# Tracked chassis kit for small robots

**Who and why**
- Hobbyists and teachers who buy from robot dealers need a ready-designed tracked base for their own controller and battery.
- It is a small two-track "tank" chassis, sold as a kit. Each track has its own electric motor, and the chassis steers by track speed.
- We expect to sell 4,000 a year.

**What it must do**
- Carry 1 kg of boards and cells.
- Reach at least 0.5 m/s on a level floor, fully loaded.
- Climb a 20° ramp and turn on the spot, fully loaded.
- Drive either way up when bare, since beginners flip it.
- Keep 10 mm of ground clearance when carrying its load.

**What it must fit**
- Classroom storage box: 215 mm wide, 190 mm long and 65 mm high inside.
- Chassis mass: 550 g at most.
- A flat mounting area of at least 60 x 115 mm, for boards of differing hole patterns held by M3 screws, with a way through for the motor leads.
- Supply: 12 V, through the buyer's driver, which gives 2 A to each motor.

**Use and care**
- Dry floors and carpet, in rooms that go from dry in winter to damp in summer.
- The buyer finishes the kit with ordinary hand tools.
- The buyer can take up track wear and replace a damaged length of track without buying a whole one.

**Our shop**
- We make light metal and plastic parts for hobby kits.
- Moulded pieces can be no more than 80 mm across.
- Any long, repetitive joining is done by us before packing, not by the buyer.

# The design

## What the ramp asks of each track

At the mass limit the loaded robot weighs (0.55 + 1) x 9.81 = 15.2 N. A 20° ramp takes 5.2 N of that. I allow 15% of the weight on the ground as track drag, about 2.1 N. Each track must then pull 3.7 N.

Turning on the spot is harder. Nothing presses the track down between its two end wheels, so the weight rests under them, 104 mm apart. With 0.8 friction and 148 mm between track centres, scrub takes 0.8 x 15.2 x 104 / (2 x 148) = 4.3 N a track, plus 1.1 N of drag.

The worst case for the structure is a jammed robot at motor stall.

## Main choices

| Question | Chosen | Alternative | Why it loses |
|---|---|---|---|
| Motor places | opposite corners | both at one end | each motor is 46 mm long with its tags, so the pair needs 92 mm between its mounts, not 74. The tracks grow to 213 mm over their side play, and the 215 mm box leaves 2 mm between live tags for leads |
| Frame | one bent sheet | moulded tub | a 132 mm deck exceeds the 80 mm moulding limit |
| Track | pinned links | moulded rubber belt | a 362 mm loop is a ring 115 mm across, too large to mould here, and no length of it can be replaced |
| Drive | two toothed rings | one ring at the track's edge | it pulls a 45 mm wide link off centre and twists it |
| Tension | sliding idler axle | fixed axle, links removed | it adjusts only in steps of 7.7 mm |

Opposite corners have a price: one track always pulls round its idler, whichever way the robot drives. That track may run slightly harder.

## Twenty teeth set the height

The pitch is 7.7 mm. Twenty teeth put the pins on a radius of 24.6 mm, and the treads stand 4.6 mm higher, so the straight runs are 58.4 mm apart outside. Twenty-four teeth would give 68 mm, too high for the box. Eighteen would leave only 10.6 mm under the 32.4 mm motors; twenty leave 13.0 mm.

Forty-seven links fill the two half turns and two runs of 13.5 pitches, which gives a wheelbase of 104 mm.

The load sits on the deck's flat face, with the motors below. That face is 8.2 mm inside the track's outer line, so the bare chassis also runs on its back.

## Motor and sprocket

The ramp needs 3.7 N x 24.6 mm = 0.09 N m, and a turn on the spot 5.4 N x 24.6 mm = 0.13 N m for a short time. I choose a 12 V, 350 rpm spur gearmotor of type 33GB-520, with estimated torques of 0.1 N m steady and 0.35 N m at stall. At 0.1 N m it should turn at 350 x (1 - 0.1/0.35) = 250 rpm. At 154 mm a turn, that is 0.64 m/s. Stall current is about 1.5 A, inside the driver's 2 A.

Stall pulls 0.35 / 0.0246 = 14 N in the track. The sprocket hangs on the motor shaft, with its middle 31.5 mm from the mounting face. About 32 mm of overhang against 15 mm between the shaft's bearings puts 14 x (32 + 15) / 15 = 44 N on the front bush from the track's pull alone. An outboard bearing would relieve it but needs a second frame wall, so the bush is a wearing part. Its life stays open until tested; if it is too short, the frame must gain that wall.

An aluminium coupling locks to the shaft's flat with a set screw and drives the sprocket through a 6 mm hexagon. Its end screw tightens against metal, so the plastic hub is squeezed by only 0.05 mm.

## Idler and track tension

When the tight run passes round the idler, the axle takes 2 x 14 = 28 N. An M4 screw clamps a brass sleeve solid, and the wheel turns on the sleeve with 0.2 mm of play and 0.6 mm of end play. Clamping therefore never binds the wheel.

The axle sits in a slot and moves 2 mm inward and 3 mm outward. That changes the loop by 10 mm, more than one link. Nylon swelling of about 0.8% adds 3 mm and 0.05 mm of wear in 47 hinges adds 2.4 mm; the outward travel takes 6 mm. After that, one link comes out.

At 1.5 N m the inner nut gives 1.5 / (0.2 x 0.004) = 1.9 kN. Two faces at 0.15 friction hold 570 N against the 28 N pull.

## A plate that locates every axle

One 2 mm plate has four bent ears, which carry both motors and both idlers. The track pull acts 36 mm outside the ear and twists it with 1.0 N m. Over 35 mm of net width that is 3 x 1,000 / (35 x 2²), about 22 MPa of shear. A quarter of the loaded weight, 3.8 N at the same lever, adds 6 x 137 / (35 x 2²), about 6 MPa of bending. Together they equal √(6² + 3 x 22²) = 39 MPa, against a yield strength of about 190 MPa for 5052-H32. I anodise it because a thick powder coat would settle under the axle clamp.

## Pieces and processes

| Piece | Material | Process | What it asks of the shape |
|---|---|---|---|
| Plate | aluminium 5052-H32 | laser, bend, anodise | one thickness, 2 mm inner bends, deck edge relieved beside each bend |
| Track link | PA6 | injection moulding | parting at the pin plane, side cores for the pin holes |
| Track pin | stainless steel 304 | cold heading, straight knurl | short upset end |
| Sprocket dish and spider | ABS | injection moulding | split at the waist, as two rings round a waist would need side slides |
| Idler wheel and disc | ABS | injection moulding | split so that the groove between the rims opens |
| Coupling | aluminium 6061-T6 | turning, then milling | hexagon with turned corners |
| Spacer | brass C360 | turning, nickel plating | bore drilled from both ends |

With 376,000 links and as many pins a year, moulding and heading are the natural choices. The largest moulding is 52.4 mm across.

Motors, screws, nuts and washers are bought. The M3 screws of the drive carry a locking patch. The deck's three are plain, as the board's fixing locks their nuts.

## Leads and board screws

The kit's wiring ends at two solder tags on each motor. The buyer's leads pass through the deck's slots. One motor covers about three quarters of the 14 mm cable hole. Three of the six slots run over motors, where only 2.8 mm is free, so they suit leads poorly, and no key reaches a screw's head there once the motors are fitted.

Each of these three slots therefore has its own M3 screw, put in from below and nutted to the deck before the motors. Its button head is 1.65 mm high and leaves 1.15 mm under the motor, where a pan head of 2.4 mm would leave only 0.4 mm. The screw is 8 mm long and stands 6 mm out of the flat face. Above its nut, 3.6 mm of thread takes a threaded spacer, or a 1.6 mm board and a thin nut. A 10 mm screw would leave only 0.2 mm when the bare chassis runs on its back.

The price is that these screws are set to the board's holes early. Moving one later may mean taking its motor out.

## Building and servicing it

1. We pin the links into strips and cement the wheel halves.
2. The buyer sets the deck's three screws to the board's holes and nuts them, then fits the idlers while a socket still reaches their inner nuts.
3. Motors, couplings and sprockets follow, all screwed from outside the ears.
4. With the idler axle slid inward, each strip is wrapped round and closed with one pin.
5. The axle is drawn out to slight slack and clamped.

Later adjustment needs an open spanner on the inner nut. A 1.2 mm punch through the open inner end of a hinge drives its pin out, so a damaged length can be replaced.

## Check against the brief

- **Volume, 4,000 a year:** the chosen processes suit it, but capacity isn't shown. Mould cavities and cycle time for 376,000 links, and our hours for pressing 368,000 pins, are to be worked out; not costed.
- **Box:** met. Width is 195 mm over the side play of tracks and idlers, length 169 mm with both idlers fully out, and height 59 mm.
- **Mass:** met, 480 g.
- **1 kg load:** met for the ear by calculation, 39 MPa against 190 MPa; bush wear is to be tested.
- **0.5 m/s:** 0.64 m/s calculated at 0.1 N m; to be tested, as the torque is an estimate.
- **20° ramp and turning:** to be tested. The ramp needs 0.09 N m against 0.1 N m steady, a thin margin. Turning needs 0.13 N m, which is above the steady torque but well under stall, so turns must be short. How short is to be asked of the motor's maker; if too short, a stronger motor is needed. The ramp also takes a grip of tan 20° = 0.36, which hard nylon may lack on a smooth surface; if it slips, the links need a softer tread.
- **Either way up:** met when bare and without the deck's three screws; 8.2 mm is free on the deck side. The screws reduce that to 2.2 mm, enough on a hard floor, but they may drag in carpet, which is to be tested. A chassis that is to stay bare is built without them.
- **Ground clearance:** met, 13.0 mm under the motors on a hard floor.
- **Mounting area:** area met, 70 x 132 mm. Leads have the three free slots, 4.3 mm wide. All six slots take M3 screws for differing hole patterns, but across the deck only at 15.5, 26.2, 41.7 or 57.2 mm, within 1.3 mm. We must ask dealers which boards matter; others need an adapter plate. The three over motors have the kit's own low-headed screws, which are set before the motors are fitted; a later board with other holes may mean taking a motor out.
- **12 V and 2 A a motor:** rated voltage met; the 1.5 A stall current is to be tested.
- **Hand tools:** to be tested. The tightest closing pin may need about 140 N when the nylon is dry.
- **Dry winters, damp summers:** travel met, 6 mm against 3 mm of swelling. A track set in summer shrinks as much by winter and can pull tight, so the instructions must have the buyer reset it.
- **Track wear and replacement:** met for adjustment and single links. The hinges run dry and unsealed, so their life is to be tested.
- **80 mm moulding limit:** met, 52.4 mm.
- **Repetitive joining done by us:** met; the buyer presses one pin a track.

design.py (build123d, millimetres) builds the pieces and their assembly, and ends with product, the parts list, where each made piece names the folder of its shop programs. Its other words: bodies: what moves as one, the first standing still; joins: how the copies of a body hold; joints: a tree, each at 0 in the pose drawn; stops: copies that meet at the end of a range; loops: pins that close a linkage; couples: gears, screws, belts and cables; rolls: how it runs on the floor; cables: drawn only; order: each copy with the way it comes from, and how far; show: about six seconds of the product at work; along: threaded on before the wire is fixed; carries: the load of its use; yearly: how many are made in a year; spec: the ratings, loads, sizes and flows of such a product; drives: what moves each axis; tools: tool points with their payload. Part 1 of 2:

FILE: design.py
import math

from build123d import *


# Running gear. The right side is laid out; the left is the same, turned half round.
OVERALL_W = 193
WHEELBASE = 104
PITCH = 7.7
LINKS = 47
TEETH = 20
TOOTH_ANGLE = 360 / TEETH
PITCH_R = PITCH / 2 / math.sin(math.radians(TOOTH_ANGLE / 2))
RUN = (LINKS - TEETH) / 2  # pitches in each straight run
LEAD = 0.3  # lead-in chamfers
DRAFT, SEAT_DRAFT = math.tan(math.radians(1)), math.tan(math.radians(0.6))
DRILL_POINT = math.tan(math.radians(31))

# Track link: x from the inner edge, y from its own pin to the next, z toward the tread
TRACK_W = 45
HINGE_W = 42.8
KNUCKLE_R = 1.6
FINGERS = [(4.5, 9.5), (14.1, 20), (24.4, 29.3), (35, 39.6)]
SIDE_PLAY = 0.25
SOCKET_R = 1.9  # room for the fingers of the link behind
WEB_Z = (-1, 0.8)
WEB_END = 4.7
RIB, RIB_TOP, RIB_END, FLARE = 0.8, 2.1, 6.3, 1.1
GROUSER_H, GROUSER_ROOT, GROUSER_TIP, GROUSER_END, GROUSER_R = 4.6, 2.3, 1.8, 0.6, 3.4
NOTCHES, NOTCH_W, NOTCH_H = (12, 22.2, 32.4), 4.4, 0.7
NICK_X, NICK_W, NICK_H = 21.4, 1.1, 0.3
BAR_Y, BAR_Z = 4.2, RIB_TOP  # bridge over the tooth window
LUG_Y, LUG_Z, LUG_STEP = (1.3, 5), (-0.5, 1.1), 0.6
HORN_T, HORN_H, HORN_TIP, TRACK_FLOAT = 1.8, 5, 1.2, 0.5  # guide horns and their play between the idler's discs
PIN_D, PIN_L, PIN_CHAMFER = 1.2, 42, 0.2
PIN_TIP_D, PIN_POINT_L = 0.6, 1.2  # a long point finds holes that are 0.4 out of line
PIN_GRIP_D, PIN_GUIDE_D, PIN_RUN_D = 1.5, 1.3, 1.4  # the pin is held in the outer knuckle, stops there on a step when flush, and is free everywhere else
PIN_HEAD_D, PIN_HEAD_L = 1.53, 2.4  # its upset end is the blank for the knurl
PIN_KNURL_D, PIN_KNURL_PITCH = 1.7, 0.4  # over the crests of straight ridges, which cut into the knuckle and grip the widest moulded seat too; drawn plain
PIN_DRAW = (PIN_RUN_D - PIN_D) / 2  # the free holes lie this far inside the pitch, so that the taut track has the sprocket's pitch
TRACK_X = OVERALL_W / 2 - TRACK_W
AXLE_Z = PITCH_R + GROUSER_H

# Plate
SHEET, BEND_R = 2, 2
DECK_W, DECK_L, DECK_CORNER = 74, 132, 1
EAR_X = 37  # inner face of the ears
EAR_Y, EAR_H, EAR_R = (26, 64.5), 36, 7
AXLE_H = 21  # above the deck's flat face
RELIEF_L = 4  # the deck's edge runs in to the root of each bend
DECK_HOLE_D = 3.6
DECK_HOLES = [(22, 53), (22, 26), (28.6, 10.5), (-28.6, 10.5), (0, -7), (0, -25.5)]
SLOT_W = 4.3
SIDE_SLOT_X, SIDE_SLOT_Y, SIDE_SLOT_L = 28.6, 42.6, 32
MID_SLOT_X, MID_SLOT_Y, MID_SLOT_L = 13.1, -41, 36.5
CABLE_HOLE_D, CABLE_HOLE_Y = 14, -42
BUSH_HOLE_D = 7  # passes the motor's bush
AXLE_SLOT_W, SLACKEN, TAKE_UP = 4.3, 2, 3  # under the washers a slot sets the idler's height, and its travel takes up 10 of track, more than a link
SPARE_AXLE_D, SPARE_AXLE_Y = 4.3, 42
M3_CLEAR = 3.4
SPARE_HOLE_Y, SPARE_HOLE_Z = 32, 9
DECK_Z = AXLE_Z - AXLE_H

# Gearmotor 33GB-520: z along the rotor, 0 on the mounting face, the output shaft toward +y
MOTOR_D, GEARBOX_L, CAN_L, CAP_L = 32.4, 16, 21, 2.8
SHAFT_OFFSET, SHAFT_D, SHAFT_FLAT, SHAFT_L, FLAT_L = 5, 4, 3.5, 12, 8
BOLT_CIRCLE, BOLT_START = 26, 30
SHELL_T, FRONT_T, BASE_T, CAN_T, CAN_EDGE = 0.6, 3, 1.6, 0.8, 1.2
LUG_W, LUG_DEEP = 4.6, 2.2  # front plate's lugs in the shell's rim
KEY_W, KEY_DEEP, KEY_ANGLE, STAKE_W, STAKE_DEEP = 2.4, 3, -10, 2, 1.2  # notches for the end cap
DIMPLE_D, DIMPLE_Z, DIMPLE_ANGLE = 2, 2.4, -50
SHELL_SEAM_W, SHELL_SEAM_DEEP = 0.5, 0.3  # seam at the gearbox's base
BAND_L, BAND_STEP = 5, 0.1  # stepped band at the can's mouth
CAP_BOSS_D, CAP_BOSS_L = 7, 3.5
CAP_NOTCH_W, CAP_NOTCH_DEEP = 3, 1.2  # in the cap's rim, behind each stake
CAP_POCKET_W, CAP_POCKET_DEEP, CAP_POCKET_R, CAP_POCKET_ANGLE = 4, 0.4, 9, 55
TAG_Y, TAG_W, TAG_T, TAG_L, TAG_EYE = 12, 3, 0.5, 6.3, 1.4
BUSH_D, BUSH_PROUD = 6.4, 2.5
MODULE, SHIFT, BACKLASH = 0.4, 0.3, 0.05  # three spur stages, 20.8 : 1
PINION_TEETH, WHEEL_TEETH, OUTPUT_TEETH = 12, 30, 40
OUTPUT_Z, SECOND_Z, FIRST_Z, PINION_Z = (-6.3, -3.2), (-9, -6.8), (-11.8, -9.8), (-13.6, -9.5)  # faces of the wheels
GEAR_PIN_D, GEAR_HUB_D, JOURNAL_D, PINION_HOLE_D = 2, 3.3, 2.5, 6.2
ROTOR_SHAFT_D, ROTOR_BUSH_D, ROTOR_BUSH_L = 2, 4.6, 2.6
CORE_D, CORE_Z, POLES, POLE_W, SHOE_T, SHOE_ANGLE, CORE_HUB_D = 23, (-30, -21.5), 3, 3, 1.5, 100, 6
COIL_T, COIL_R = 2, (3.6, 8.6)
MAGNET_T, MAGNET_Z, MAGNET_ANGLE = 3.5, (-32, -19.5), 130
COMMUTATOR_D, COMMUTATOR_Z, COMMUTATOR_SLIT = 5.6, (-38, -32), 0.3
BRUSH_W, BRUSH_L, BRUSH_Z, LEAF_T = 2.4, 2.2, (-37.2, -34.6), 0.3
CAP_WALL, CAP_SPIGOT = 1.5, 3.4
RUN_FIT, FLOAT = 0.04, 0.1  # plain bearings and end play in the gearmotor
CAN_END = -GEARBOX_L - CAN_L
CAP_END = CAN_END - CAP_L
STAGE_CENTRES = MODULE * (PINION_TEETH + WHEEL_TEETH) / 2
OUTPUT_CENTRES = MODULE * (PINION_TEETH + OUTPUT_TEETH) / 2
SECOND_ANGLE = 90 + math.degrees(math.acos((STAGE_CENTRES**2 + SHAFT_OFFSET**2 - OUTPUT_CENTRES**2) / (2 * STAGE_CENTRES * SHAFT_OFFSET)))
FIRST_ANGLE = SECOND_ANGLE + 60
MOTOR_Y = WHEELBASE / 2 - SHAFT_OFFSET

# Coupling: z from the motor end
COUPLING_D, COUPLING_L, COUPLING_GAP = 11, 15, 2
COUPLING_BORE = 4.02  # bored to slide on the 4 mm D shaft
COUPLING_BORE_L = SHAFT_L - SHEET - COUPLING_GAP  # its flat floor stops on the shaft's end, which puts the sprocket in line with the idler
HEX_AF, HEX_CORNER_D, HEX_FIT = 6, 6.8, 0.05  # hexagon with turned corners, and its play in the sprocket
LOCK_Z, LOCK_L = 4.2, 6  # a set screw on the shaft's flat, which turns inside the heads of the motor screws
HEX_THREAD_L = 9  # M3
COUPLING_X = EAR_X + SHEET + COUPLING_GAP

# Sprocket: z from the inner ring's face
SPROCKET_INSET, SPROCKET_W, RING_T, SEAM_Z = 0.7, 32.6, 2.2, 16
TIP_R, TOOTH_TIP_R, FLANK_ANGLE, SEAT_PLAY = 26.2, 0.9, 25, 0.1
WALL, ROOT_R = 1.8, 0.6
MOUTH_R, FLARE_R, WAIST_R = 18.6, 19.5, 11.7
FLOOR_Z, STEP_D, STEP_Z, BOSS_D = 13, 16.6, 10.4, 11.4
RING_BORE_D, HUB_D, HUB_BORE_D, HUB_WALL = 34.4, 21.6, 10.5, 1.5
SPOKES, SPOKE_ROOT, SPOKE_TIP = 10, 3.2, 1.6
STUD_R, STUD_D, STUD_H = 21.2, 1.3, 0.4
BEAD_R, BEAD_H = (18.2, 19.2), 0.4
LIP_R = 19.6  # raised lip round the trumpet's mouth
SPIGOT_Z, DOG_W, DOG_H, MOULD_FIT, GLUE_GAP = 12.4, 2, 1.8, 0.2, 0.15  # the halves are cemented on a spigot and keyed by two dogs
SPROCKET_SCREW_L, HUB_SQUEEZE = 8, 0.05  # at 0.8 N m the washer lands on the coupling's stub, and the hub is squeezed by no more than this
SPROCKET_X = TRACK_X + SPROCKET_INSET
BOSS_Z = COUPLING_X + COUPLING_L - SPROCKET_X
SPIGOT_D = HUB_BORE_D + 2 * HUB_WALL
SCREW_SEAT_Z = SPIGOT_Z + WALL
HEX_L, HEX_WAIST_Z = SCREW_SEAT_Z - BOSS_Z - HUB_SQUEEZE, (BOSS_Z + SPIGOT_Z) / 2

# Idler: z from the end of its boss
IDLER_D, IDLER_L = 45.8, 28.7
IDLER_BORE, IDLER_LAND, IDLER_RELIEF_D = 6, 5, 6.6  # it runs on a plain land in each half, one under each rim
WIDE_RIM, THIN_RIM = (1, 11), (26, 30)
LEDGE_R, LEDGE_Z, IDLER_WEB_Z = 17.5, 2.4, 4.4
IDLER_BOSS_D, IDLER_HUB_D = 8.2, 10.2  # wide enough to leave a wall round the sleeve
RING_RIB_R, RING_RIB_W, RING_RIB_H = 7.6, 1, 0.8
PIP_R, PIP_D, PIP_HOLE, PIP_H = 8.8, 3.8, 1.6, 1.3
IDLER_SEAM_Z, IDLER_SPIGOT_D, IDLER_SPIGOT_L = 25, 8, 4  # the halves are cemented on a spigot

# Spacer: z from the outer nut. It runs on through the idler as a sleeve, so that the axle is clamped solid and the wheel stays free
SPACER_D, SPACER_L, SPACER_BORE = 6.5, 7, 4.2
FLANGE_D, FLANGE_T = 8, 0.8  # takes the idler's inward thrust
SLEEVE_FIT, END_FLOAT = 0.2, (0.15, 0.45)  # the idler's play on the sleeve, at the flange, and at the washer, which comes nearer as the sleeve is clamped
SLEEVE_D, SLEEVE_END = IDLER_BORE - SLEEVE_FIT, SPACER_L + IDLER_L + sum(END_FLOAT)
AXLE_L = 50  # the outer nut is snug at 0.3 N m and the inner one tight at 1.5, so the screw's whole length springs the clamp on the ear

# Standard parts
M3, M4, M3_CORE, M3_PITCH = 3, 4, 2.5, 0.5
CAP_HEAD = {M3: (5.5, 3, 2.5), M4: (7, 4, 3)}  # ISO 4762: diameter, height, key
PAN_D, PAN_H, MOTOR_SCREW_L = 5.6, 2.4, 5  # ISO 7045 M3
NUT_AF, NUT_H = 7, 3.2  # ISO 4032 M4
DECK_NUT_AF, DECK_NUT_H = 5.5, 2.4  # ISO 4032 M3
BUTTON_D, BUTTON_H, BUTTON_KEY, DECK_SCREW_L = 5.7, 1.65, 2, 8  # ISO 7380-1 M3, whose head fits between the deck and a motor
DECK_SCREWS = [(SIDE_SLOT_X, -MOTOR_Y), (-SIDE_SLOT_X, MOTOR_Y), (MID_SLOT_X, -MOTOR_Y)]  # one in each slot over a motor, drawn where the gap is least
SET_KEY, SET_KEY_DEEP = 1.5, 2.3  # ISO 4026 M3
AXLE_WASHER, IDLER_WASHER, SPROCKET_WASHER = (4.3, 12, 1.6), (4.3, 9, 0.8), (3.2, 9, 0.8)  # DIN 7349 M4, ISO 7089 M4, ISO 7093 M3
SPACER_X = EAR_X + SHEET + AXLE_WASHER[2] + NUT_H
IDLER_X = SPACER_X + SPACER_L + END_FLOAT[0]
HORNS = (IDLER_X - TRACK_X + WIDE_RIM[1] + TRACK_FLOAT + HORN_T / 2, IDLER_X - TRACK_X + THIN_RIM[0] - TRACK_FLOAT - HORN_T / 2)

PHASE = {"right": 0.25, "left": 0.4}
CLOCK = {"right": 13, "left": 7}
SIDES = {"right": Rot(0, 0, 0), "left": Rot(0, 0, 180)}
ACROSS = {"right": [1, 0, 0], "left": [-1, 0, 0]}

UP = (Align.CENTER, Align.CENTER, Align.MIN)
DOWN = (Align.CENTER, Align.CENTER, Align.MAX)


def polar(radius, angle):
    return radius * math.cos(math.radians(angle)), radius * math.sin(math.radians(angle))


def section(*points):
    """Half of a round piece, from (radius, z) corners; a third size rounds that corner."""
    with BuildSketch(Plane.XZ) as half:
        Polygon(*[p[:2] for p in points], align=None)
        for r, z, rounding in (p for p in points if len(p) == 3):
            fillet(half.vertices().sort_by_distance((r, z, 0))[0], rounding)
    return half.sketch


def ear_holes(motor):
    """(y, height over the axle, diameter) of the round holes in an ear."""
    holes = [(SPARE_AXLE_Y, 0, SPARE_AXLE_D), *[(SPARE_HOLE_Y, way * SPARE_HOLE_Z, M3_CLEAR) for way in (1, -1)]]
    if motor:
        holes += [(WHEELBASE / 2, 0, BUSH_HOLE_D), *[(MOTOR_Y + along, up, M3_CLEAR) for up, along in BOLTS]]
    return holes


AXLE_SLOT_Y, AXLE_SLOT_L = (WHEELBASE + TAKE_UP - SLACKEN) / 2, SLACKEN + M4 + TAKE_UP
BOLTS = [polar(BOLT_CIRCLE / 2, BOLT_START + 120 * k) for k in range(3)]
FIRST_AT, SECOND_AT, OUTPUT_AT = polar(STAGE_CENTRES, FIRST_ANGLE), polar(STAGE_CENTRES, SECOND_ANGLE), (0, SHAFT_OFFSET)
DECK_SLOTS = [(i * SIDE_SLOT_X, j * SIDE_SLOT_Y, SIDE_SLOT_L) for i in (1, -1) for j in (1, -1)] + [(i * MID_SLOT_X, MID_SLOT_Y, MID_SLOT_L) for i in (1, -1)]
BEND_X = EAR_X - BEND_R


def deck_outline():
    """The flat deck between the bends, with its holes and slots."""
    with BuildSketch() as deck:
        RectangleRounded(2 * BEND_X, DECK_L, DECK_CORNER)
        edge = [(BEND_X, -EAR_Y[0]), (DECK_W / 2, RELIEF_L - EAR_Y[0]), (DECK_W / 2, EAR_Y[0] - RELIEF_L), (BEND_X, EAR_Y[0])]
        Polygon(*edge, *[(-x, -y) for x, y in edge], align=None)
        with Locations(*DECK_HOLES):
            Circle(DECK_HOLE_D / 2, mode=Mode.SUBTRACT)
        with Locations((0, CABLE_HOLE_Y)):
            Circle(CABLE_HOLE_D / 2, mode=Mode.SUBTRACT)
        for x, y, length in DECK_SLOTS:
            with Locations((x, y)):
                SlotOverall(length, SLOT_W, rotation=90, mode=Mode.SUBTRACT)
    return deck.sketch


def make_plate():
    ear_l, ear_mid, root = EAR_Y[1] - EAR_Y[0], sum(EAR_Y) / 2, SHEET + BEND_R
    with BuildPart() as plate:
        extrude(deck_outline(), SHEET)
        for side in (1, -1):
            for end in (1, -1):
                with BuildSketch(Plane.XZ.offset(-end * ear_mid)):  # bend
                    with Locations((side * BEND_X, root)):
                        Circle(root)
                        Circle(BEND_R, mode=Mode.SUBTRACT)
                    with Locations((side * (BEND_X + root / 2), root / 2)):
                        Rectangle(root, root, mode=Mode.INTERSECT)
                extrude(amount=ear_l / 2, both=True)
                with BuildSketch(Plane.YZ.offset(side * (EAR_X + SHEET / 2))) as ear:
                    with Locations((end * ear_mid, (root + EAR_H) / 2)):
                        Rectangle(ear_l, EAR_H - root)
                    fillet(ear.vertices().group_by(Axis.Y)[-1], EAR_R)
                    for y, up, d in ear_holes(motor=side != end):
                        with Locations((end * y, AXLE_H + up)):
                            Circle(d / 2, mode=Mode.SUBTRACT)
                    if side == end:
                        with Locations((end * AXLE_SLOT_Y, AXLE_H)):
                            SlotOverall(AXLE_SLOT_L, AXLE_SLOT_W, mode=Mode.SUBTRACT)
                extrude(amount=SHEET / 2, both=True)
    return plate.part


def pin_seat(out):
    """Half section of the stepped seat in the outer knuckle, about the pin's axis, carried on to out."""
    guide, grip, step = PIN_GUIDE_D / 2, PIN_GRIP_D / 2, HINGE_W - PIN_HEAD_L
    return section((0, FINGERS[3][1]), (guide, FINGERS[3][1]), (guide, step - (PIN_HEAD_D - PIN_GUIDE_D) / 2), (grip, step - (PIN_HEAD_D - PIN_GRIP_D) / 2),
                   (grip, HINGE_W - LEAD), (grip + LEAD, HINGE_W), (grip + LEAD, out), (0, out))


def make_track_link():
    grouser_end = HINGE_W - GROUSER_END
    with BuildPart() as link:
        with BuildSketch(Plane.XZ) as grouser:
            Polygon((GROUSER_END, 0), (grouser_end, 0), (grouser_end, GROUSER_H), (GROUSER_END, GROUSER_H), align=None)
            fillet(grouser.vertices().group_by(Axis.Y)[-1], GROUSER_R)
            with Locations(*[(x, GROUSER_H - NOTCH_H / 2) for x in NOTCHES]):
                Trapezoid(NOTCH_W, NOTCH_H, 50, rotation=180, mode=Mode.SUBTRACT)
            with Locations((NICK_X, GROUSER_H - NOTCH_H)):
                Rectangle(NICK_W, 2 * NICK_H, mode=Mode.SUBTRACT)
        extrude(amount=GROUSER_ROOT, both=True)
        with BuildSketch(Plane.YZ):  # its drafted flanks
            Polygon((-GROUSER_ROOT / 2, 0), (GROUSER_ROOT / 2, 0), (GROUSER_TIP / 2, GROUSER_H), (-GROUSER_TIP / 2, GROUSER_H), align=None)
        extrude(amount=HINGE_W, mode=Mode.INTERSECT)
        with BuildSketch(Plane.YZ):  # knuckles, whose inner end is the peg that the inner ring drives
            Circle(KNUCKLE_R)
        extrude(amount=HINGE_W)
        with BuildSketch(Plane.XY.offset(WEB_Z[0])):  # web, open at the tooth window
            Polygon((FINGERS[0][1], 0), (FINGERS[2][0], 0), (FINGERS[2][0], WEB_END), (FINGERS[0][1], WEB_END), align=None)
        extrude(amount=WEB_Z[1] - WEB_Z[0])
        with BuildSketch(Plane.XY.offset(WEB_Z[0])):  # flared roots of the fingers
            for a, b in FINGERS:
                Polygon((a - FLARE, 0), (b + FLARE, 0), (b + FLARE, SOCKET_R), (b, RIB_END), (a, RIB_END), (a - FLARE, SOCKET_R), align=None)
        extrude(amount=RIB_TOP - WEB_Z[0])
        for a, b in FINGERS:
            with BuildSketch(Plane.YZ.offset(a)):
                Polygon((RIB_END, WEB_Z[0]), (PITCH, WEB_Z[0]), (PITCH, KNUCKLE_R), (RIB_END, KNUCKLE_R), align=None)
                with Locations((PITCH, 0)):
                    Circle(KNUCKLE_R)
            extrude(amount=b - a)
        with BuildSketch(Plane.XY.offset(WEB_Z[1])):  # tread pockets
            for a, b in FINGERS:
                Polygon((a - SIDE_PLAY, SOCKET_R), (b + SIDE_PLAY, SOCKET_R), (b - RIB + SIDE_PLAY / 2, RIB_END - RIB), (a + RIB - SIDE_PLAY / 2, RIB_END - RIB), align=None)
        extrude(amount=RIB_TOP, mode=Mode.SUBTRACT)
        for a, b in FINGERS:  # sockets under the grouser
            with BuildSketch(Plane.YZ.offset(a - SIDE_PLAY)):
                Rectangle(2 * SOCKET_R, 2 * SOCKET_R)
                Polygon((GROUSER_ROOT / 2, 0), (SOCKET_R, 0), (SOCKET_R, GROUSER_H), (GROUSER_TIP / 2, GROUSER_H), align=None)
            extrude(amount=b - a + 2 * SIDE_PLAY, mode=Mode.SUBTRACT)
        with BuildSketch(Plane.XY.offset(BAR_Z)):  # bridge over the window
            with Locations(((FINGERS[2][1] + FINGERS[3][0]) / 2, BAR_Y)):
                Rectangle(FINGERS[3][0] - FINGERS[2][1] + RIB / 2, RIB)
        extrude(amount=RIB)
        with BuildSketch(Plane.XZ.offset(-LUG_Y[1])):  # stepped lug at the outer edge
            root = FINGERS[3][1] + SIDE_PLAY
            Polygon((root, LUG_Z[0]), (TRACK_W, LUG_Z[0]), (TRACK_W, LUG_Z[1] - LUG_STEP), (HINGE_W, LUG_Z[1] - LUG_STEP), (HINGE_W - LUG_STEP, LUG_Z[1]), (root, LUG_Z[1]), align=None)
        extrude(amount=LUG_Y[1] - LUG_Y[0])
        for x in HORNS:
            with BuildSketch(Plane.XY.offset(WEB_Z[0])):
                with Locations((x, (SOCKET_R + WEB_END) / 2)):
                    Rectangle(HORN_T, WEB_END - SOCKET_R)
            with BuildSketch(Plane.XY.offset(-HORN_H)):
                with Locations((x, (SOCKET_R + WEB_END) / 2)):
                    Rectangle(HORN_TIP, HORN_TIP)
            loft()
        with BuildSketch(Plane.YZ):  # free holes in the knuckles and the fingers
            with Locations((PIN_DRAW, 0), (PITCH - PIN_DRAW, 0)):
                Circle(PIN_RUN_D / 2)
        extrude(amount=FINGERS[3][1], mode=Mode.SUBTRACT)
        mouths = link.edges().filter_by(GeomType.CIRCLE).filter_by(lambda e: abs(e.radius - PIN_RUN_D / 2) < 0.01)
        chamfer(mouths.sort_by(Axis.X)[-1], LEAD)  # the first finger that the pin meets
        revolve(Rot(0, 90, 0) * pin_seat(TRACK_W), Axis.X, mode=Mode.SUBTRACT)
    return link.part


PIN_PROFILE = [(0, 0), (PIN_TIP_D / 2, 0), (PIN_D / 2, PIN_POINT_L), (PIN_D / 2, PIN_L - PIN_HEAD_L - (PIN_HEAD_D - PIN_D) / 2), (PIN_HEAD_D / 2, PIN_L - PIN_HEAD_L),
               (PIN_HEAD_D / 2, PIN_L - PIN_CHAMFER), (PIN_HEAD_D / 2 - PIN_CHAMFER, PIN_L), (0, PIN_L)]


def make_track_pin():
    with BuildPart() as pin:
        revolve(section(*PIN_PROFILE), Axis.Z)
    return pin.part


SEAT_R = KNUCKLE_R + SEAT_PLAY
# A knuckle that bears on a flank stands this many degrees from the middle of that tooth.
SEAT_ANGLE = math.degrees(math.asin((SEAT_R + TOOTH_TIP_R + (TIP_R - TOOTH_TIP_R) * math.sin(math.radians(FLANK_ANGLE))) / PITCH_R)) - FLANK_ANGLE


def toothed_ring():
    """Round-tipped teeth with straight flanks, a knuckle's seat at the foot of each flank. One tooth lies on +x."""
    tip_centre, seat = Vector(TIP_R - TOOTH_TIP_R, 0), Vector(polar(PITCH_R, SEAT_ANGLE))
    normal = Vector(polar(1, 90 - FLANK_ANGLE))
    top, foot, root = tip_centre + normal * TOOTH_TIP_R, seat - normal * SEAT_R, Vector(polar(PITCH_R - SEAT_R, SEAT_ANGLE))
    with BuildSketch() as ring:
        with BuildLine():
            for k in range(TEETH):
                ahead = [p.rotate(Axis.Z, k * TOOTH_ANGLE) for p in (top, foot, root)]
                behind = [Vector(p.X, -p.Y).rotate(Axis.Z, k * TOOTH_ANGLE) for p in (top, foot, root)]
                RadiusArc(behind[2], behind[1], SEAT_R)
                Line(behind[1], behind[0])
                RadiusArc(behind[0], ahead[0], -TOOTH_TIP_R)
                Line(ahead[0], ahead[1])
                RadiusArc(ahead[1], ahead[2], SEAT_R)
                RadiusArc(ahead[2], behind[2].rotate(Axis.Z, TOOTH_ANGLE), SEAT_R - PITCH_R)
        make_face()
    return ring.sketch


def make_sprocket_dish():
    socket_r = (SPIGOT_D + GLUE_GAP) / 2
    with BuildPart() as dish:
        extrude(toothed_ring(), RING_T)
        Cylinder(MOUTH_R, RING_T, align=UP, mode=Mode.SUBTRACT)
        with BuildSketch(Plane.XZ):  # trumpet, floor, step and boss
            with BuildLine():
                Polyline((MOUTH_R, 0), (FLARE_R, 0), (FLARE_R, RING_T))
                TangentArc((WAIST_R, SEAM_Z), (FLARE_R, RING_T), tangent=(DRAFT, -1))
                Polyline((WAIST_R, SEAM_Z), (socket_r + LEAD, SEAM_Z), (socket_r, SEAM_Z - LEAD), (socket_r - DRAFT * (SEAM_Z - SPIGOT_Z), SPIGOT_Z), (0, SPIGOT_Z), (0, BOSS_Z), (BOSS_D / 2, BOSS_Z),
                         (BOSS_D / 2 + DRAFT * (STEP_Z - BOSS_Z), STEP_Z), (STEP_D / 2, STEP_Z), (STEP_D / 2 + DRAFT * (FLOOR_Z - STEP_Z), FLOOR_Z), (WAIST_R - WALL + LEAD, FLOOR_Z))
                TangentArc((WAIST_R - WALL + LEAD, FLOOR_Z), (MOUTH_R, 0), tangent=polar(1, -80))
            make_face()
        revolve(axis=Axis.Z)
        for z in (BOSS_Z, HEX_WAIST_Z, SPIGOT_Z):  # socket for the coupling, drafted from both ends
            with BuildSketch(Plane.XY.offset(z)):
                RegularPolygon((HEX_AF + HEX_FIT) / 2 + SEAT_DRAFT * abs(z - HEX_WAIST_Z), 6, major_radius=False, rotation=30)
        loft(ruled=True, mode=Mode.SUBTRACT)
        with Locations((0, 0, BOSS_Z)):
            Cone(HEX_CORNER_D / 2 + LEAD, HEX_AF / 2 - LEAD, 1, align=UP, mode=Mode.SUBTRACT)
        revolve(section((MOUTH_R, 0), (MOUTH_R + BEAD_H / 2, -BEAD_H), (LIP_R, -BEAD_H), (LIP_R, 0)), Axis.Z)
        with Locations((0, 0, SEAM_Z)):  # notches for the dogs
            Box(HUB_D - 2 * HUB_WALL + MOULD_FIT, DOG_W + MOULD_FIT, DOG_H + MOULD_FIT, align=DOWN, mode=Mode.SUBTRACT)
        with Locations((0, 0, -STUD_H)):  # bolt heads on both faces
            with PolarLocations(STUD_R, TEETH):
                Cylinder(STUD_D / 2, RING_T + 2 * STUD_H, align=UP)
    return dish.part


def make_sprocket_spider():
    back = SPROCKET_W - RING_T
    crest, cored = SPROCKET_W - RING_T / 2, SPROCKET_W - WALL
    lean, spigot_tip = SEAT_DRAFT * (crest - SEAM_Z), SPIGOT_D / 2 - DRAFT * (SEAM_Z - SPIGOT_Z)
    root, stub = (HUB_D - HUB_WALL) / 2, (HEX_CORNER_D + MOULD_FIT) / 2
    with BuildPart() as spider:
        for z, thinner in ((SEAM_Z, lean), (crest, 0), (SPROCKET_W, 0)):  # one spoke, tapered toward the ring and drafted
            with BuildSketch(Plane.XY.offset(z)):
                Polygon((root, thinner - SPOKE_ROOT / 2), (STUD_R, thinner - SPOKE_TIP / 2), (STUD_R, SPOKE_TIP / 2 - thinner), (root, SPOKE_ROOT / 2 - thinner), align=None)
        loft(ruled=True)
        with BuildSketch(Plane.XZ):  # its edge follows the trumpet's curve
            with BuildLine():
                Polyline((WAIST_R, SEAM_Z), (0, SEAM_Z), (0, SPROCKET_W), (FLARE_R, SPROCKET_W), (FLARE_R, back))
                TangentArc((WAIST_R, SEAM_Z), (FLARE_R, back), tangent=(DRAFT, 1))
            make_face()
        extrude(amount=SPOKE_ROOT, both=True, mode=Mode.INTERSECT)
        spoke = spider.part
        with PolarLocations(0, SPOKES):
            add(spoke)
        with BuildSketch(Plane.XY.offset(back)):
            add(toothed_ring())
            Circle(RING_BORE_D / 2, mode=Mode.SUBTRACT)
        extrude(amount=RING_T)
        revolve(section(  # double-walled hub with the spigot and the screw's seat
            (stub + LEAD, SPIGOT_Z), (spigot_tip - LEAD, SPIGOT_Z), (spigot_tip, SPIGOT_Z + LEAD), (SPIGOT_D / 2, SEAM_Z), (SPIGOT_D / 2 + lean, cored, ROOT_R),
            (HUB_D / 2 - HUB_WALL - lean, cored, ROOT_R), (HUB_D / 2 - HUB_WALL, SEAM_Z), (HUB_D / 2 - lean, SEAM_Z), (HUB_D / 2, crest), (HUB_D / 2, SPROCKET_W),
            (HUB_BORE_D / 2 + DRAFT * (SPROCKET_W - SCREW_SEAT_Z), SPROCKET_W), (HUB_BORE_D / 2, SCREW_SEAT_Z, ROOT_R), (stub, SCREW_SEAT_Z), (stub, SPIGOT_Z + LEAD)), Axis.Z)
        for way in (1, -1):  # dogs, on ribs between the hub's walls
            with BuildSketch(Plane.YZ.offset(way * (SPIGOT_D / 2 - LEAD))):
                Polygon((-DOG_W / 2 + DRAFT * DOG_H, SEAM_Z - DOG_H), (DOG_W / 2 - DRAFT * DOG_H, SEAM_Z - DOG_H), (DOG_W / 2, SEAM_Z), (DOG_W / 2 + lean, cored), (-DOG_W / 2 - lean, cored), (-DOG_W / 2, SEAM_Z), align=None)
            extrude(amount=way * (HUB_D / 2 - HUB_WALL - SPIGOT_D / 2 + LEAD))
        revolve(section((BEAD_R[0], SPROCKET_W), (BEAD_R[1], SPROCKET_W), (BEAD_R[1], SPROCKET_W + BEAD_H), (BEAD_R[0], SPROCKET_W + BEAD_H)), Axis.Z)
        with Locations((0, 0, back - STUD_H)):  # bolt heads on both faces
            with PolarLocations(STUD_R, TEETH):
                Cylinder(STUD_D / 2, RING_T + 2 * STUD_H, align=UP)
    return spider.part


def make_idler_wheel():
    rim, bore, web_back = IDLER_D / 2, IDLER_BORE / 2, IDLER_WEB_Z + WALL
    lean, hub = DRAFT * (WIDE_RIM[1] - WIDE_RIM[0]), IDLER_HUB_D / 2
    relief, socket, floor = IDLER_RELIEF_D / 2, (IDLER_SPIGOT_D + GLUE_GAP) / 2, IDLER_SEAM_Z - IDLER_SPIGOT_L - MOULD_FIT
    with BuildPart() as wheel:
        revolve(section(
            (bore + LEAD, 0), (IDLER_BOSS_D / 2 - lean / 2, 0), (IDLER_BOSS_D / 2, IDLER_WEB_Z, ROOT_R), (LEDGE_R - WALL, IDLER_WEB_Z), (LEDGE_R, LEDGE_Z), (rim - WALL - LEAD, LEDGE_Z, ROOT_R), (rim - WALL, WIDE_RIM[0]),
            (rim - LEAD, WIDE_RIM[0]), (rim, WIDE_RIM[0] + LEAD), (rim, LEDGE_Z), (rim - SEAT_DRAFT * (WIDE_RIM[1] - LEDGE_Z), WIDE_RIM[1] - LEAD), (rim - LEAD - lean, WIDE_RIM[1]), (rim - WALL + lean, WIDE_RIM[1]), (rim - WALL, LEDGE_Z + WALL, ROOT_R),
            (LEDGE_R + WALL / 2, LEDGE_Z + WALL), (LEDGE_R - WALL / 2, web_back), (hub + SEAT_DRAFT * (IDLER_SEAM_Z - web_back), web_back, ROOT_R), (hub, IDLER_SEAM_Z),
            (socket + LEAD, IDLER_SEAM_Z), (socket, IDLER_SEAM_Z - LEAD), (socket - DRAFT * IDLER_SPIGOT_L, floor), (relief + DRAFT * (floor - IDLER_LAND), floor),
            (relief, IDLER_LAND + LEAD), (bore, IDLER_LAND), (bore, LEAD)), Axis.Z)
        with BuildSketch(Plane.XY.offset(IDLER_WEB_Z)):
            Circle(RING_RIB_R + RING_RIB_W / 2)
            Circle(RING_RIB_R - RING_RIB_W / 2, mode=Mode.SUBTRACT)
        extrude(amount=-RING_RIB_H)
        with Locations((0, 0, IDLER_WEB_Z)):
            with PolarLocations(PIP_R, 3):
                Cylinder(PIP_D / 2, PIP_H, align=DOWN)
                Cylinder(PIP_HOLE / 2, PIP_H, align=DOWN, mode=Mode.SUBTRACT)
    return wheel.part


def make_idler_disc():
    rim, bore, hub, spigot = IDLER_D / 2, IDLER_BORE / 2, IDLER_HUB_D / 2, IDLER_SPIGOT_D / 2
    lean, end, tip = DRAFT * (THIN_RIM[1] - THIN_RIM[0]), IDLER_SEAM_Z - IDLER_SPIGOT_L, spigot - DRAFT * IDLER_SPIGOT_L
    with BuildPart() as disc:
        revolve(section(
            (bore + LEAD, end), (tip - LEAD, end), (tip, end + LEAD), (spigot, IDLER_SEAM_Z), (hub, IDLER_SEAM_Z), (hub + lean, IDLER_L - WALL, ROOT_R),
            (rim - WALL - LEAD, IDLER_L - WALL, ROOT_R), (rim - WALL, THIN_RIM[0]), (rim - LEAD, THIN_RIM[0]), (rim - lean, THIN_RIM[0] + LEAD),
            (rim, IDLER_L), (rim, THIN_RIM[1] - LEAD), (rim - LEAD, THIN_RIM[1]), (rim - WALL, THIN_RIM[1]), (rim - WALL - LEAD, IDLER_L, ROOT_R), (bore, IDLER_L),
            (bore, IDLER_L - IDLER_LAND), (bore + DRAFT * (IDLER_L - IDLER_LAND - end), end + LEAD)), Axis.Z)
    return disc.part


def make_coupling():
    r, neck, end, bore = COUPLING_D / 2, HEX_CORNER_D / 2, COUPLING_L + HEX_L, COUPLING_BORE / 2
    with BuildPart() as coupling:
        revolve(section(
            (bore + LEAD, 0), (r - LEAD, 0), (r, LEAD), (r, COUPLING_L - LEAD), (r - LEAD, COUPLING_L), (neck, COUPLING_L), (neck, end - 2 * LEAD), (neck - 2 * LEAD, end),
            (M3 / 2, end), (M3 / 2, end - HEX_THREAD_L), (M3_CORE / 2, end - HEX_THREAD_L), (M3_CORE / 2, COUPLING_BORE_L), (bore, COUPLING_BORE_L), (bore, LEAD)), Axis.Z)
        with BuildSketch(Plane.XY.offset(COUPLING_L)):
            Circle(r)
            RegularPolygon(HEX_AF / 2, 6, major_radius=False, rotation=30, mode=Mode.SUBTRACT)
        extrude(amount=HEX_L, mode=Mode.SUBTRACT)
        with BuildSketch(Plane.YZ):  # M3 for the lock screw
            with Locations((0, LOCK_Z)):
                Circle(M3 / 2)
        extrude(amount=r, mode=Mode.SUBTRACT)
    return coupling.part


def make_spacer():
    bore, collar, flange, sleeve = SPACER_BORE / 2, SPACER_D / 2, FLANGE_D / 2, SLEEVE_D / 2
    with BuildPart() as spacer:
        revolve(section(
            (bore, 0), (collar - LEAD, 0), (collar, LEAD), (collar, SPACER_L - FLANGE_T), (flange, SPACER_L - FLANGE_T), (flange, SPACER_L), (sleeve, SPACER_L),
            (sleeve, SLEEVE_END - 2 * LEAD), (sleeve - LEAD / 2, SLEEVE_END), (bore, SLEEVE_END)), Axis.Z)
    return spacer.part


def gear_outline(teeth, shift):
    """Involute teeth of 20 degrees, one on +x."""
    pressure, pitch_r = math.radians(20), MODULE * teeth / 2
    base, tip, root = pitch_r * math.cos(pressure), pitch_r + MODULE * (1 + shift), pitch_r - MODULE * (1.25 - shift)
    start = max(base, root)

    def half_tooth(radius):
        roll = math.acos(min(base / radius, 1))
        return math.degrees((math.pi / 2 + 2 * shift * math.tan(pressure) - BACKLASH / MODULE / 2) / teeth + math.tan(pressure) - pressure - math.tan(roll) + roll)

    with BuildSketch() as gear:
        with BuildLine():
            for k in range(teeth):
                at = 360 * k / teeth
                for way in (1, -1):
                    ThreePointArc(*[polar(r, at + way * half_tooth(r)) for r in (start, (start + tip) / 2, tip)])
                    if root < start:
                        Line(polar(root, at + way * half_tooth(start)), polar(start, at + way * half_tooth(start)))
                Line(polar(tip, at - half_tooth(tip)), polar(tip, at + half_tooth(tip)))
                Line(polar(root, at + half_tooth(start)), polar(root, at + 360 / teeth - half_tooth(start)))
        make_face()
    return gear.sketch


def make_gearbox_shell():
    with BuildPart() as shell:
        Cylinder(MOTOR_D / 2, GEARBOX_L, align=DOWN)
        fillet(shell.edges().sort_by(Axis.Z)[0], SHELL_T)
        Cylinder(MOTOR_D / 2 - SHELL_T, GEARBOX_L - BASE_T, align=DOWN, mode=Mode.SUBTRACT)
        Box(2 * MOTOR_D, LUG_W, LUG_DEEP, align=DOWN, mode=Mode.SUBTRACT)
        with BuildSketch(Plane.XY.offset(BASE_T - GEARBOX_L)):
            Circle(MOTOR_D)
            Circle(MOTOR_D / 2 - SHELL_SEAM_DEEP, mode=Mode.SUBTRACT)
        extrude(amount=-SHELL_SEAM_W, mode=Mode.SUBTRACT)
        Hole(PINION_HOLE_D / 2)
        with Locations(FIRST_AT, SECOND_AT):
            Hole(GEAR_PIN_D / 2)
        with Locations(OUTPUT_AT):
            Hole((JOURNAL_D + RUN_FIT) / 2)
    return shell.part


def make_gearbox_front():
    with BuildPart() as front:
        Cylinder(MOTOR_D / 2 - SHELL_T, FRONT_T, align=DOWN)
        with BuildSketch(Plane.XY.offset(-LUG_DEEP / 2)):
            Circle(MOTOR_D / 2 - FLOAT)
            Rectangle(MOTOR_D, LUG_W - 4 * LEAD, mode=Mode.INTERSECT)
        extrude(amount=LUG_DEEP / 2)
        with Locations(*BOLTS):
            Hole(M3 / 2)
        with Locations(FIRST_AT, SECOND_AT):
            Hole(GEAR_PIN_D / 2)
        with Locations(OUTPUT_AT):
            Hole(BUSH_D / 2)
    return front.part


def make_output_bush():
    with BuildPart() as bush:
        with Locations((0, 0, BUSH_PROUD)):
            Cylinder(BUSH_D / 2, BUSH_PROUD + FRONT_T + FLOAT, align=DOWN)
        chamfer(bush.edges().sort_by(Axis.Z)[-1], LEAD)
        Hole((SHAFT_D + RUN_FIT) / 2)
    return bush.part


def make_gear_pin():
    with BuildPart() as pin:
        Cylinder(GEAR_PIN_D / 2, GEARBOX_L, align=DOWN)
    return pin.part


def make_output_shaft():
    shoulder = BASE_T - GEARBOX_L + FLOAT
    with BuildPart() as shaft:
        revolve(section((0, FLOAT - GEARBOX_L), (JOURNAL_D / 2, FLOAT - GEARBOX_L), (JOURNAL_D / 2, shoulder), (SHAFT_D / 2, shoulder), (SHAFT_D / 2, SHAFT_L - LEAD), (SHAFT_D / 2 - LEAD, SHAFT_L), (0, SHAFT_L)), Axis.Z)
        with Locations((SHAFT_FLAT, 0, SHAFT_L)):
            Box(SHAFT_D, SHAFT_D, FLAT_L, align=DOWN, mode=Mode.SUBTRACT)
    return shaft.part


def make_output_gear():
    with BuildPart() as gear:
        with BuildSketch(Plane.XY.offset(OUTPUT_Z[0])):
            add(gear_outline(OUTPUT_TEETH, -SHIFT))
            Circle(SHAFT_D / 2, mode=Mode.SUBTRACT)
        extrude(amount=OUTPUT_Z[1] - OUTPUT_Z[0])
    return gear.part


def compound_gear(wheel_z, pinion_top):
    """A wheel and the next stage's pinion on a hub that runs between the gearbox's plates."""
    with BuildPart() as gear:
        with Locations((0, 0, -FRONT_T - FLOAT)):
            Cylinder(GEAR_HUB_D / 2, GEARBOX_L - BASE_T - FRONT_T - 2 * FLOAT, align=DOWN)
        with BuildSketch(Plane.XY.offset(wheel_z[0])):
            add(gear_outline(WHEEL_TEETH, -SHIFT))
        extrude(amount=wheel_z[1] - wheel_z[0])
        with BuildSketch(Plane.XY.offset(wheel_z[1])):
            add(gear_outline(PINION_TEETH, SHIFT))
        extrude(amount=pinion_top - wheel_z[1])
        Hole((GEAR_PIN_D + RUN_FIT) / 2)
    return gear.part


def make_first_gear():
    return compound_gear(FIRST_Z, SECOND_Z[1])


def make_second_gear():
    return compound_gear(SECOND_Z, OUTPUT_Z[1])


def make_motor_pinion():
    with BuildPart() as pinion:
        with BuildSketch(Plane.XY.offset(PINION_Z[0])):
            add(gear_outline(PINION_TEETH, SHIFT))
            Circle(ROTOR_SHAFT_D / 2, mode=Mode.SUBTRACT)
        extrude(amount=PINION_Z[1] - PINION_Z[0])
    return pinion.part


def cap_keys():
    """The two keys and four stakes that hold the end cap in the can's rim."""
    with BuildPart() as keys:
        with Locations((0, 0, CAN_END)):
            with PolarLocations(MOTOR_D / 2, 2, KEY_ANGLE):
                Box(4 * CAN_T, KEY_W, KEY_DEEP, align=UP)
            with PolarLocations(MOTOR_D / 2, 4, 45):
                Box(4 * CAN_T, STAKE_W, STAKE_DEEP, align=UP)
    return keys.part


def make_motor_can():
    with BuildPart() as can:
        with Locations((0, 0, CAN_END)):
            Cylinder(MOTOR_D / 2, CAN_L, align=UP)
            fillet(can.edges().sort_by(Axis.Z)[-1], CAN_EDGE)
            Cylinder(MOTOR_D / 2 - CAN_T, CAN_L - CAN_T, align=UP, mode=Mode.SUBTRACT)
        with Locations((0, 0, -GEARBOX_L)):
            Cylinder(ROTOR_BUSH_D / 2 + CAN_T, ROTOR_BUSH_L, align=DOWN)
        Hole(ROTOR_BUSH_D / 2, -CAN_END)
        add(cap_keys(), mode=Mode.SUBTRACT)
        with BuildSketch(Plane.XY.offset(CAN_END)):
            Circle(MOTOR_D)
            Circle(MOTOR_D / 2 - BAND_STEP, mode=Mode.SUBTRACT)
        extrude(amount=BAND_L, mode=Mode.SUBTRACT)
        with Locations((*polar(MOTOR_D / 2 + DIMPLE_D - LEAD, DIMPLE_ANGLE), -GEARBOX_L - DIMPLE_Z)):
            Sphere(DIMPLE_D, mode=Mode.SUBTRACT)
    return can.part


def make_end_cap():
    inside = MOTOR_D / 2 - CAN_T
    with BuildPart() as cap:
        add(cap_keys())
        with Locations((0, 0, CAP_END)):
            Cylinder(MOTOR_D / 2, CAP_L, align=UP)
            Cylinder(inside, CAP_L + CAP_SPIGOT, align=UP)
            Cylinder(MOTOR_D / 2 - FLOAT, CAP_L + CAP_SPIGOT, align=UP, mode=Mode.INTERSECT)
            Cylinder(CAP_BOSS_D / 2, CAP_BOSS_L, align=DOWN)
        chamfer(cap.edges().sort_by(Axis.Z)[0], 2 * LEAD)
        with Locations((0, 0, CAP_END)):
            with PolarLocations(MOTOR_D / 2, 4, 45):
                Box(2 * CAP_NOTCH_DEEP, CAP_NOTCH_W, CAP_L, align=UP, mode=Mode.SUBTRACT)
            with PolarLocations(CAP_POCKET_R, 2, CAP_POCKET_ANGLE):
                Box(CAP_POCKET_W, CAP_POCKET_W, CAP_POCKET_DEEP, align=UP, mode=Mode.SUBTRACT)
        with Locations((0, 0, CAP_END + CAP_WALL)):
            Cylinder(inside - CAP_WALL, CAP_L + CAP_SPIGOT, align=UP, mode=Mode.SUBTRACT)
            Cylinder(ROTOR_BUSH_D / 2, CAP_BOSS_L, align=DOWN, mode=Mode.SUBTRACT)
            with Locations((0, TAG_Y), (0, -TAG_Y)):
                Box(TAG_W, TAG_T, CAP_WALL, align=DOWN, mode=Mode.SUBTRACT)
    return cap.part


def make_rotor_bush():
    with BuildPart() as bush:
        Cylinder(ROTOR_BUSH_D / 2, ROTOR_BUSH_L, align=DOWN)
        Hole((ROTOR_SHAFT_D + RUN_FIT) / 2)
    return bush.part


def sector(inner, outer, angle):
    """Part of a ring, even about +x."""
    with BuildSketch() as arc:
        with BuildLine():
            for r in (inner, outer):
                CenterArc((0, 0), r, -angle / 2, angle)
            for way in (1, -1):
                Line(polar(inner, way * angle / 2), polar(outer, way * angle / 2))
        make_face()
    return arc.sketch


def make_magnet():
    with BuildPart() as magnet:
        with BuildSketch(Plane.XY.offset(MAGNET_Z[0])):
            add(sector(MOTOR_D / 2 - CAN_T - MAGNET_T, MOTOR_D / 2 - CAN_T, MAGNET_ANGLE))
        extrude(amount=MAGNET_Z[1] - MAGNET_Z[0])
    return magnet.part


def make_rotor():
    """Shaft, three-pole core and thrust collar."""
    with BuildPart() as rotor:
        with BuildSketch(Plane.XY.offset(CORE_Z[0])):
            Circle(CORE_HUB_D / 2)
            with PolarLocations(0, POLES):
                Rectangle(CORE_D / 2 - SHOE_T / 2, POLE_W, align=(Align.MIN, Align.CENTER))
                add(sector(CORE_D / 2 - SHOE_T, CORE_D / 2, SHOE_ANGLE))
        extrude(amount=CORE_Z[1] - CORE_Z[0])
        with Locations((0, 0, PINION_Z[1])):
            Cylinder(ROTOR_SHAFT_D / 2, PINION_Z[1] - CAP_END - CAP_WALL + ROTOR_BUSH_L, align=DOWN)
        with Locations((0, 0, CORE_Z[1])):
            Cylinder(ROTOR_BUSH_D / 2, -GEARBOX_L - ROTOR_BUSH_L - FLOAT - CORE_Z[1], align=UP)
    return rotor.part


def make_winding():
    """A coil on each pole, and the wires that join them in delta."""
    stack = CORE_Z[1] - CORE_Z[0]
    with BuildPart() as winding:
        with BuildSketch(*[Plane.YZ.rotated((0, 0, 360 * k / POLES)).offset(COIL_R[0]) for k in range(POLES)]):
            with Locations((0, sum(CORE_Z) / 2)):
                RectangleRounded(POLE_W + 2 * COIL_T, stack + 2 * COIL_T, COIL_T)
                Rectangle(POLE_W, stack, mode=Mode.SUBTRACT)
        extrude(amount=COIL_R[1] - COIL_R[0])
        with BuildSketch(Plane.XY.offset(CORE_Z[0] - COIL_T)):
            Circle(COIL_R[0] + COIL_T)
            Circle(COIL_R[0] + COIL_T / 2, mode=Mode.SUBTRACT)
        extrude(amount=COIL_T / 4)
    return winding.part


def make_commutator():
    with BuildPart() as commutator:
        with BuildSketch(Plane.XY.offset(COMMUTATOR_Z[0])):
            Circle(COMMUTATOR_D / 2)
            with PolarLocations(COMMUTATOR_D / 2, POLES, 60):
                Rectangle(4 * COMMUTATOR_SLIT, COMMUTATOR_SLIT, mode=Mode.SUBTRACT)
        extrude(amount=COMMUTATOR_Z[1] - COMMUTATOR_Z[0])
        with Locations((0, 0, COMMUTATOR_Z[1])):  # risers that take the ends of the windings
            with PolarLocations(COIL_R[0], POLES):
                Box(COIL_R[0], POLE_W / 2, CAN_T, align=DOWN)
        Hole(ROTOR_SHAFT_D / 2, -COMMUTATOR_Z[0])
    return commutator.part


def make_brush():
    with BuildPart() as brush:
        with BuildSketch(Plane.XY.offset(BRUSH_Z[0])):
            Rectangle(COMMUTATOR_D / 2 + BRUSH_L, BRUSH_W, align=(Align.MIN, Align.CENTER))
            Circle(COMMUTATOR_D / 2, mode=Mode.SUBTRACT)
        extrude(amount=BRUSH_Z[1] - BRUSH_Z[0])
    return brush.part


def make_terminal():
    """Solder tag with the leaf that carries its brush."""
    back, tip = COMMUTATOR_D / 2 + BRUSH_L, CAP_END - TAG_L
    with BuildPart() as terminal:
        with BuildSketch(Plane.XZ.offset(-TAG_Y)) as tag:
            Polygon((-TAG_W / 2, tip), (TAG_W / 2, tip), (TAG_W / 2, BRUSH_Z[1]), (-TAG_W / 2, BRUSH_Z[1]), align=None)
            fillet(tag.vertices().group_by(Axis.Y)[0], TAG_W / 3)
            with Locations((0, tip + TAG_W * 0.7)):
                SlotOverall(2 * TAG_EYE, TAG_EYE, rotation=90, mode=Mode.SUBTRACT)
        extrude(amount=TAG_T / 2, both=True)
        with BuildSketch(Plane.XY.offset(BRUSH_Z[0])):
            Polygon((back, -BRUSH_W / 2), (back + LEAF_T, -BRUSH_W / 2), (back + LEAF_T, TAG_Y + LEAF_T / 2), (0, TAG_Y + LEAF_T / 2), (0, TAG_Y - LEAF_T / 2), (back, TAG_Y - LEAF_T / 2), align=None)
        extrude(amount=BRUSH_Z[1] - BRUSH_Z[0])
    return terminal.part


def cap_screw(d, length):
    head_d, head_h, key = CAP_HEAD[d]
    with BuildPart() as screw:
        Cylinder(head_d / 2, head_h, align=UP)
        Cylinder(d / 2, length, align=DOWN)
        rims = screw.edges().filter_by(GeomType.CIRCLE).sort_by(Axis.Z)
        chamfer([rims[0], rims[-1]], d / 10)
        with BuildSketch(Plane.XY.offset(head_h)):
            RegularPolygon(key / 2, 6, major_radius=False)
        extrude(amount=-0.55 * head_h, mode=Mode.SUBTRACT)
    return screw.part


def make_axle_screw():
    return cap_screw(M4, AXLE_L)


def make_lock_screw():
    with BuildPart() as screw:
        Cylinder(M3 / 2, LOCK_L, align=DOWN)
        chamfer(screw.edges().sort_by(Axis.Z)[0], LEAD)
        with BuildSketch():
            RegularPolygon(SET_KEY / 2, 6, major_radius=False)
        extrude(amount=-SET_KEY_DEEP, mode=Mode.SUBTRACT)
    return screw.part


def make_sprocket_screw():
    return cap_screw(M3, SPROCKET_SCREW_L)


def make_motor_screw():
    with BuildPart() as screw:
        Cylinder(PAN_D / 2, PAN_H, align=UP)
        fillet(screw.edges().sort_by(Axis.Z)[-1], 0.6 * PAN_H)
        Cylinder(M3 / 2, MOTOR_SCREW_L, align=DOWN)
        chamfer(screw.edges().sort_by(Axis.Z)[0], LEAD)
        with BuildSketch(Plane.XY.offset(PAN_H)):  # cross recess
            Rectangle(M3, M3 / 4)
            Rectangle(M3 / 4, M3)
        extrude(amount=-0.6 * PAN_H, mode=Mode.SUBTRACT)
    return screw.part

def make_deck_screw():
    with BuildPart() as screw:
        Cylinder(BUTTON_D / 2, BUTTON_H, align=UP)
        fillet(screw.edges().sort_by(Axis.Z)[-1], 0.6 * BUTTON_H)
        Cylinder(M3 / 2, DECK_SCREW_L, align=DOWN)
        chamfer(screw.edges().sort_by(Axis.Z)[0], LEAD)
        with BuildSketch(Plane.XY.offset(BUTTON_H)):
            RegularPolygon(BUTTON_KEY / 2, 6, major_radius=False)
        extrude(amount=-0.6 * BUTTON_H, mode=Mode.SUBTRACT)
    return screw.part


def hex_nut(d, across, height):
    with BuildPart() as nut:
        Cylinder(0.6 * across, height, align=UP)
        chamfer(nut.edges().filter_by(GeomType.CIRCLE), 0.1 * across)
        with BuildSketch():
            RegularPolygon(across / 2, 6, major_radius=False)
            Circle(d / 2, mode=Mode.SUBTRACT)
        extrude(amount=height, mode=Mode.INTERSECT)
    return nut.part


def make_nut():
    return hex_nut(M4, NUT_AF, NUT_H)


def make_deck_nut():
    return hex_nut(M3, DECK_NUT_AF, DECK_NUT_H)


def washer(bore, outside, thickness):
    with BuildPart() as ring:
        Cylinder(outside / 2, thickness, align=UP)
        Hole(bore / 2)
    return ring.part


def make_axle_washer():
    return washer(*AXLE_WASHER)


def make_idler_washer():
    return washer(*IDLER_WASHER)


def make_sprocket_washer():
    return washer(*SPROCKET_WASHER)


# Places. Wheels and motors have their z pointing outward and their x up.
def on_axle(side, x, y):
    return SIDES[side] * Location(Plane((x, y, AXLE_Z), x_dir=(0, 0, 1), z_dir=(1, 0, 0)))


def drive_angle(side):
    """The output shaft's turn at which the sprocket's flanks bear on the knuckles."""
    return -(PHASE[side] + CLOCK[side]) * TOOTH_ANGLE + ACROSS[side][0] * SEAT_ANGLE


def on_drive(side, x):
    return on_axle(side, x, -WHEELBASE / 2) * Rot(0, 0, drive_angle(side))


def on_idler(side, x):
    return on_axle(side, x, WHEELBASE / 2)


def in_motor(side, at=(0, 0), z=0, angle=0):
    return on_axle(side, EAR_X, -MOTOR_Y) * Pos(*at, z) * Rot(0, 0, angle)


def meshed(angle, teeth, at, mate_teeth, mate_at):
    """The angle at which a mate's gap faces a gear's tooth."""
    line = math.degrees(math.atan2(mate_at[1] - at[1], mate_at[0] - at[0]))
    return line + 180 + 180 / mate_teeth - (angle - line) * teeth / mate_teeth


def gear_angles(side):
    second = meshed(drive_angle(side), OUTPUT_TEETH, OUTPUT_AT, PINION_TEETH, SECOND_AT)
    first = meshed(second, WHEEL_TEETH, SECOND_AT, PINION_TEETH, FIRST_AT)
    return {"second": second, "first": first, "rotor": meshed(first, WHEEL_TEETH, FIRST_AT, PINION_TEETH, (0, 0))}


def track_point(s):
    """(y, z) of a pin s pitches past the top of the sprocket: upper run, idler, lower run, sprocket."""
    half, s = divmod(s, LINKS / 2)
    if s <= RUN:
        y, z = WHEELBASE * (s / RUN - 0.5), PITCH_R
    else:
        z, y = polar(PITCH_R, (s - RUN) * TOOTH_ANGLE)
        y += WHEELBASE / 2
    return (-y, AXLE_Z - z) if half % 2 else (y, AXLE_Z + z)


def link_slope(s):
    (y0, z0), (y1, z1) = track_point(s), track_point(s + 1)
    return math.degrees(math.atan2(z1 - z0, y1 - y0))


FIRST_LINK = {"right": PHASE["right"] - TEETH / 2, "left": PHASE["left"] - 2}


def on_link(side, k):
    s = FIRST_LINK[side] + k
    return SIDES[side] * Pos(TRACK_X, *track_point(s)) * Rot(link_slope(s), 0, 0)


if __name__ == "__main__":
    link, pin, dish, spider, coupling = make_track_link(), make_track_pin(), make_sprocket_dish(), make_sprocket_spider(), make_coupling()
    wheel, disc, spacer, axle, nut, axle_washer = make_idler_wheel(), make_idler_disc(), make_spacer(), make_axle_screw(), make_nut(), make_axle_washer()
    motor_screw, lock_screw, sprocket_screw, sprocket_washer, idler_washer = make_motor_screw(), make_lock_screw(), make_sprocket_screw(), make_sprocket_washer(), make_idler_washer()
    shell, front, bush, gear_pin, shaft = make_gearbox_shell(), make_gearbox_front(), make_output_bush(), make_gear_pin(), make_output_shaft()
    output_gear, second_gear, first_gear, pinion = make_output_gear(), make_second_gear(), make_first_gear(), make_motor_pinion()
    can, cap, rotor_bush, magnet, rotor = make_motor_can(), make_end_cap(), make_rotor_bush(), make_magnet(), make_rotor()
    winding, commutator, brush, terminal = make_winding(), make_commutator(), make_brush(), make_terminal()
    deck_screw, deck_nut = make_deck_screw(), make_deck_nut()
    turned = {side: gear_angles(side) for side in SIDES}
    assembly = Compound(children=[
        Pos(0, 0, DECK_Z) * make_plate(),  # Plate-1
        *[Pos(x, y, DECK_Z + SHEET) * deck_screw for x, y in DECK_SCREWS],  # Deck screw
        *[Pos(x, y, DECK_Z - DECK_NUT_H) * deck_nut for x, y in DECK_SCREWS],  # Deck nut
        *[in_motor(s) * shell for s in SIDES],  # Gearbox shell
        *[in_motor(s) * front for s in SIDES],  # Gearbox front
        *[in_motor(s, OUTPUT_AT) * bush for s in SIDES],  # Output bush
        *[in_motor(s, at) * gear_pin for s in SIDES for at in (FIRST_AT, SECOND_AT)],  # Gear pin
        *[on_drive(s, EAR_X) * shaft for s in SIDES],  # Output shaft
        *[on_drive(s, EAR_X) * output_gear for s in SIDES],  # Output gear
        *[in_motor(s, SECOND_AT, angle=turned[s]["second"]) * second_gear for s in SIDES],  # Second gear
        *[in_motor(s, FIRST_AT, angle=turned[s]["first"]) * first_gear for s in SIDES],  # First gear
        *[in_motor(s, angle=turned[s]["rotor"]) * pinion for s in SIDES],  # Motor pinion
        *[in_motor(s, angle=turned[s]["rotor"]) * rotor for s in SIDES],  # Rotor
        *[in_motor(s, angle=turned[s]["rotor"]) * winding for s in SIDES],  # Winding
        *[in_motor(s, angle=turned[s]["rotor"]) * commutator for s in SIDES],  # Commutator
        *[in_motor(s) * can for s in SIDES],  # Motor can
        *[in_motor(s, angle=a) * magnet for s in SIDES for a in (0, 180)],  # Magnet
        *[in_motor(s, z=z) * rotor_bush for s in SIDES for z in (-GEARBOX_L, CAP_END + CAP_WALL)],  # Rotor bush
        *[in_motor(s) * cap for s in SIDES],  # End cap
        *[in_motor(s, angle=a) * terminal for s in SIDES for a in (0, 180)],  # Terminal
        *[in_motor(s, angle=a) * brush for s in SIDES for a in (0, 180)],  # Brush
        *[in_motor(s, at, SHEET) * motor_screw for s in SIDES for at in BOLTS],  # Motor screw
        *[on_drive(s, COUPLING_X) * coupling for s in SIDES],  # Coupling
        *[on_drive(s, COUPLING_X + LOCK_Z) * Pos(SHAFT_FLAT - SHAFT_D / 2 + LOCK_L, 0, 0) * Rot(0, 90, 0) * lock_screw for s in SIDES],  # Lock screw
        *[on_drive(s, SPROCKET_X) * dish for s in SIDES],  # Sprocket dish
        *[on_drive(s, SPROCKET_X) * spider for s in SIDES],  # Sprocket spider
        *[on_drive(s, COUPLING_X + COUPLING_L + HEX_L) * sprocket_washer for s in SIDES],  # Sprocket washer
        *[on_drive(s, COUPLING_X + COUPLING_L + HEX_L + SPROCKET_WASHER[2]) * sprocket_screw for s in SIDES],  # Sprocket screw
        *[on_idler(s, SPACER_X + SLEEVE_END + IDLER_WASHER[2]) * axle for s in SIDES],  # Axle screw
        *[on_idler(s, SPACER_X + SLEEVE_END) * idler_washer for s in SIDES],  # Idler washer
        *[on_idler(s, IDLER_X) * wheel for s in SIDES],  # Idler wheel
        *[on_idler(s, IDLER_X) * disc for s in SIDES],  # Idler disc
        *[on_idler(s, SPACER_X) * spacer for s in SIDES],  # Spacer
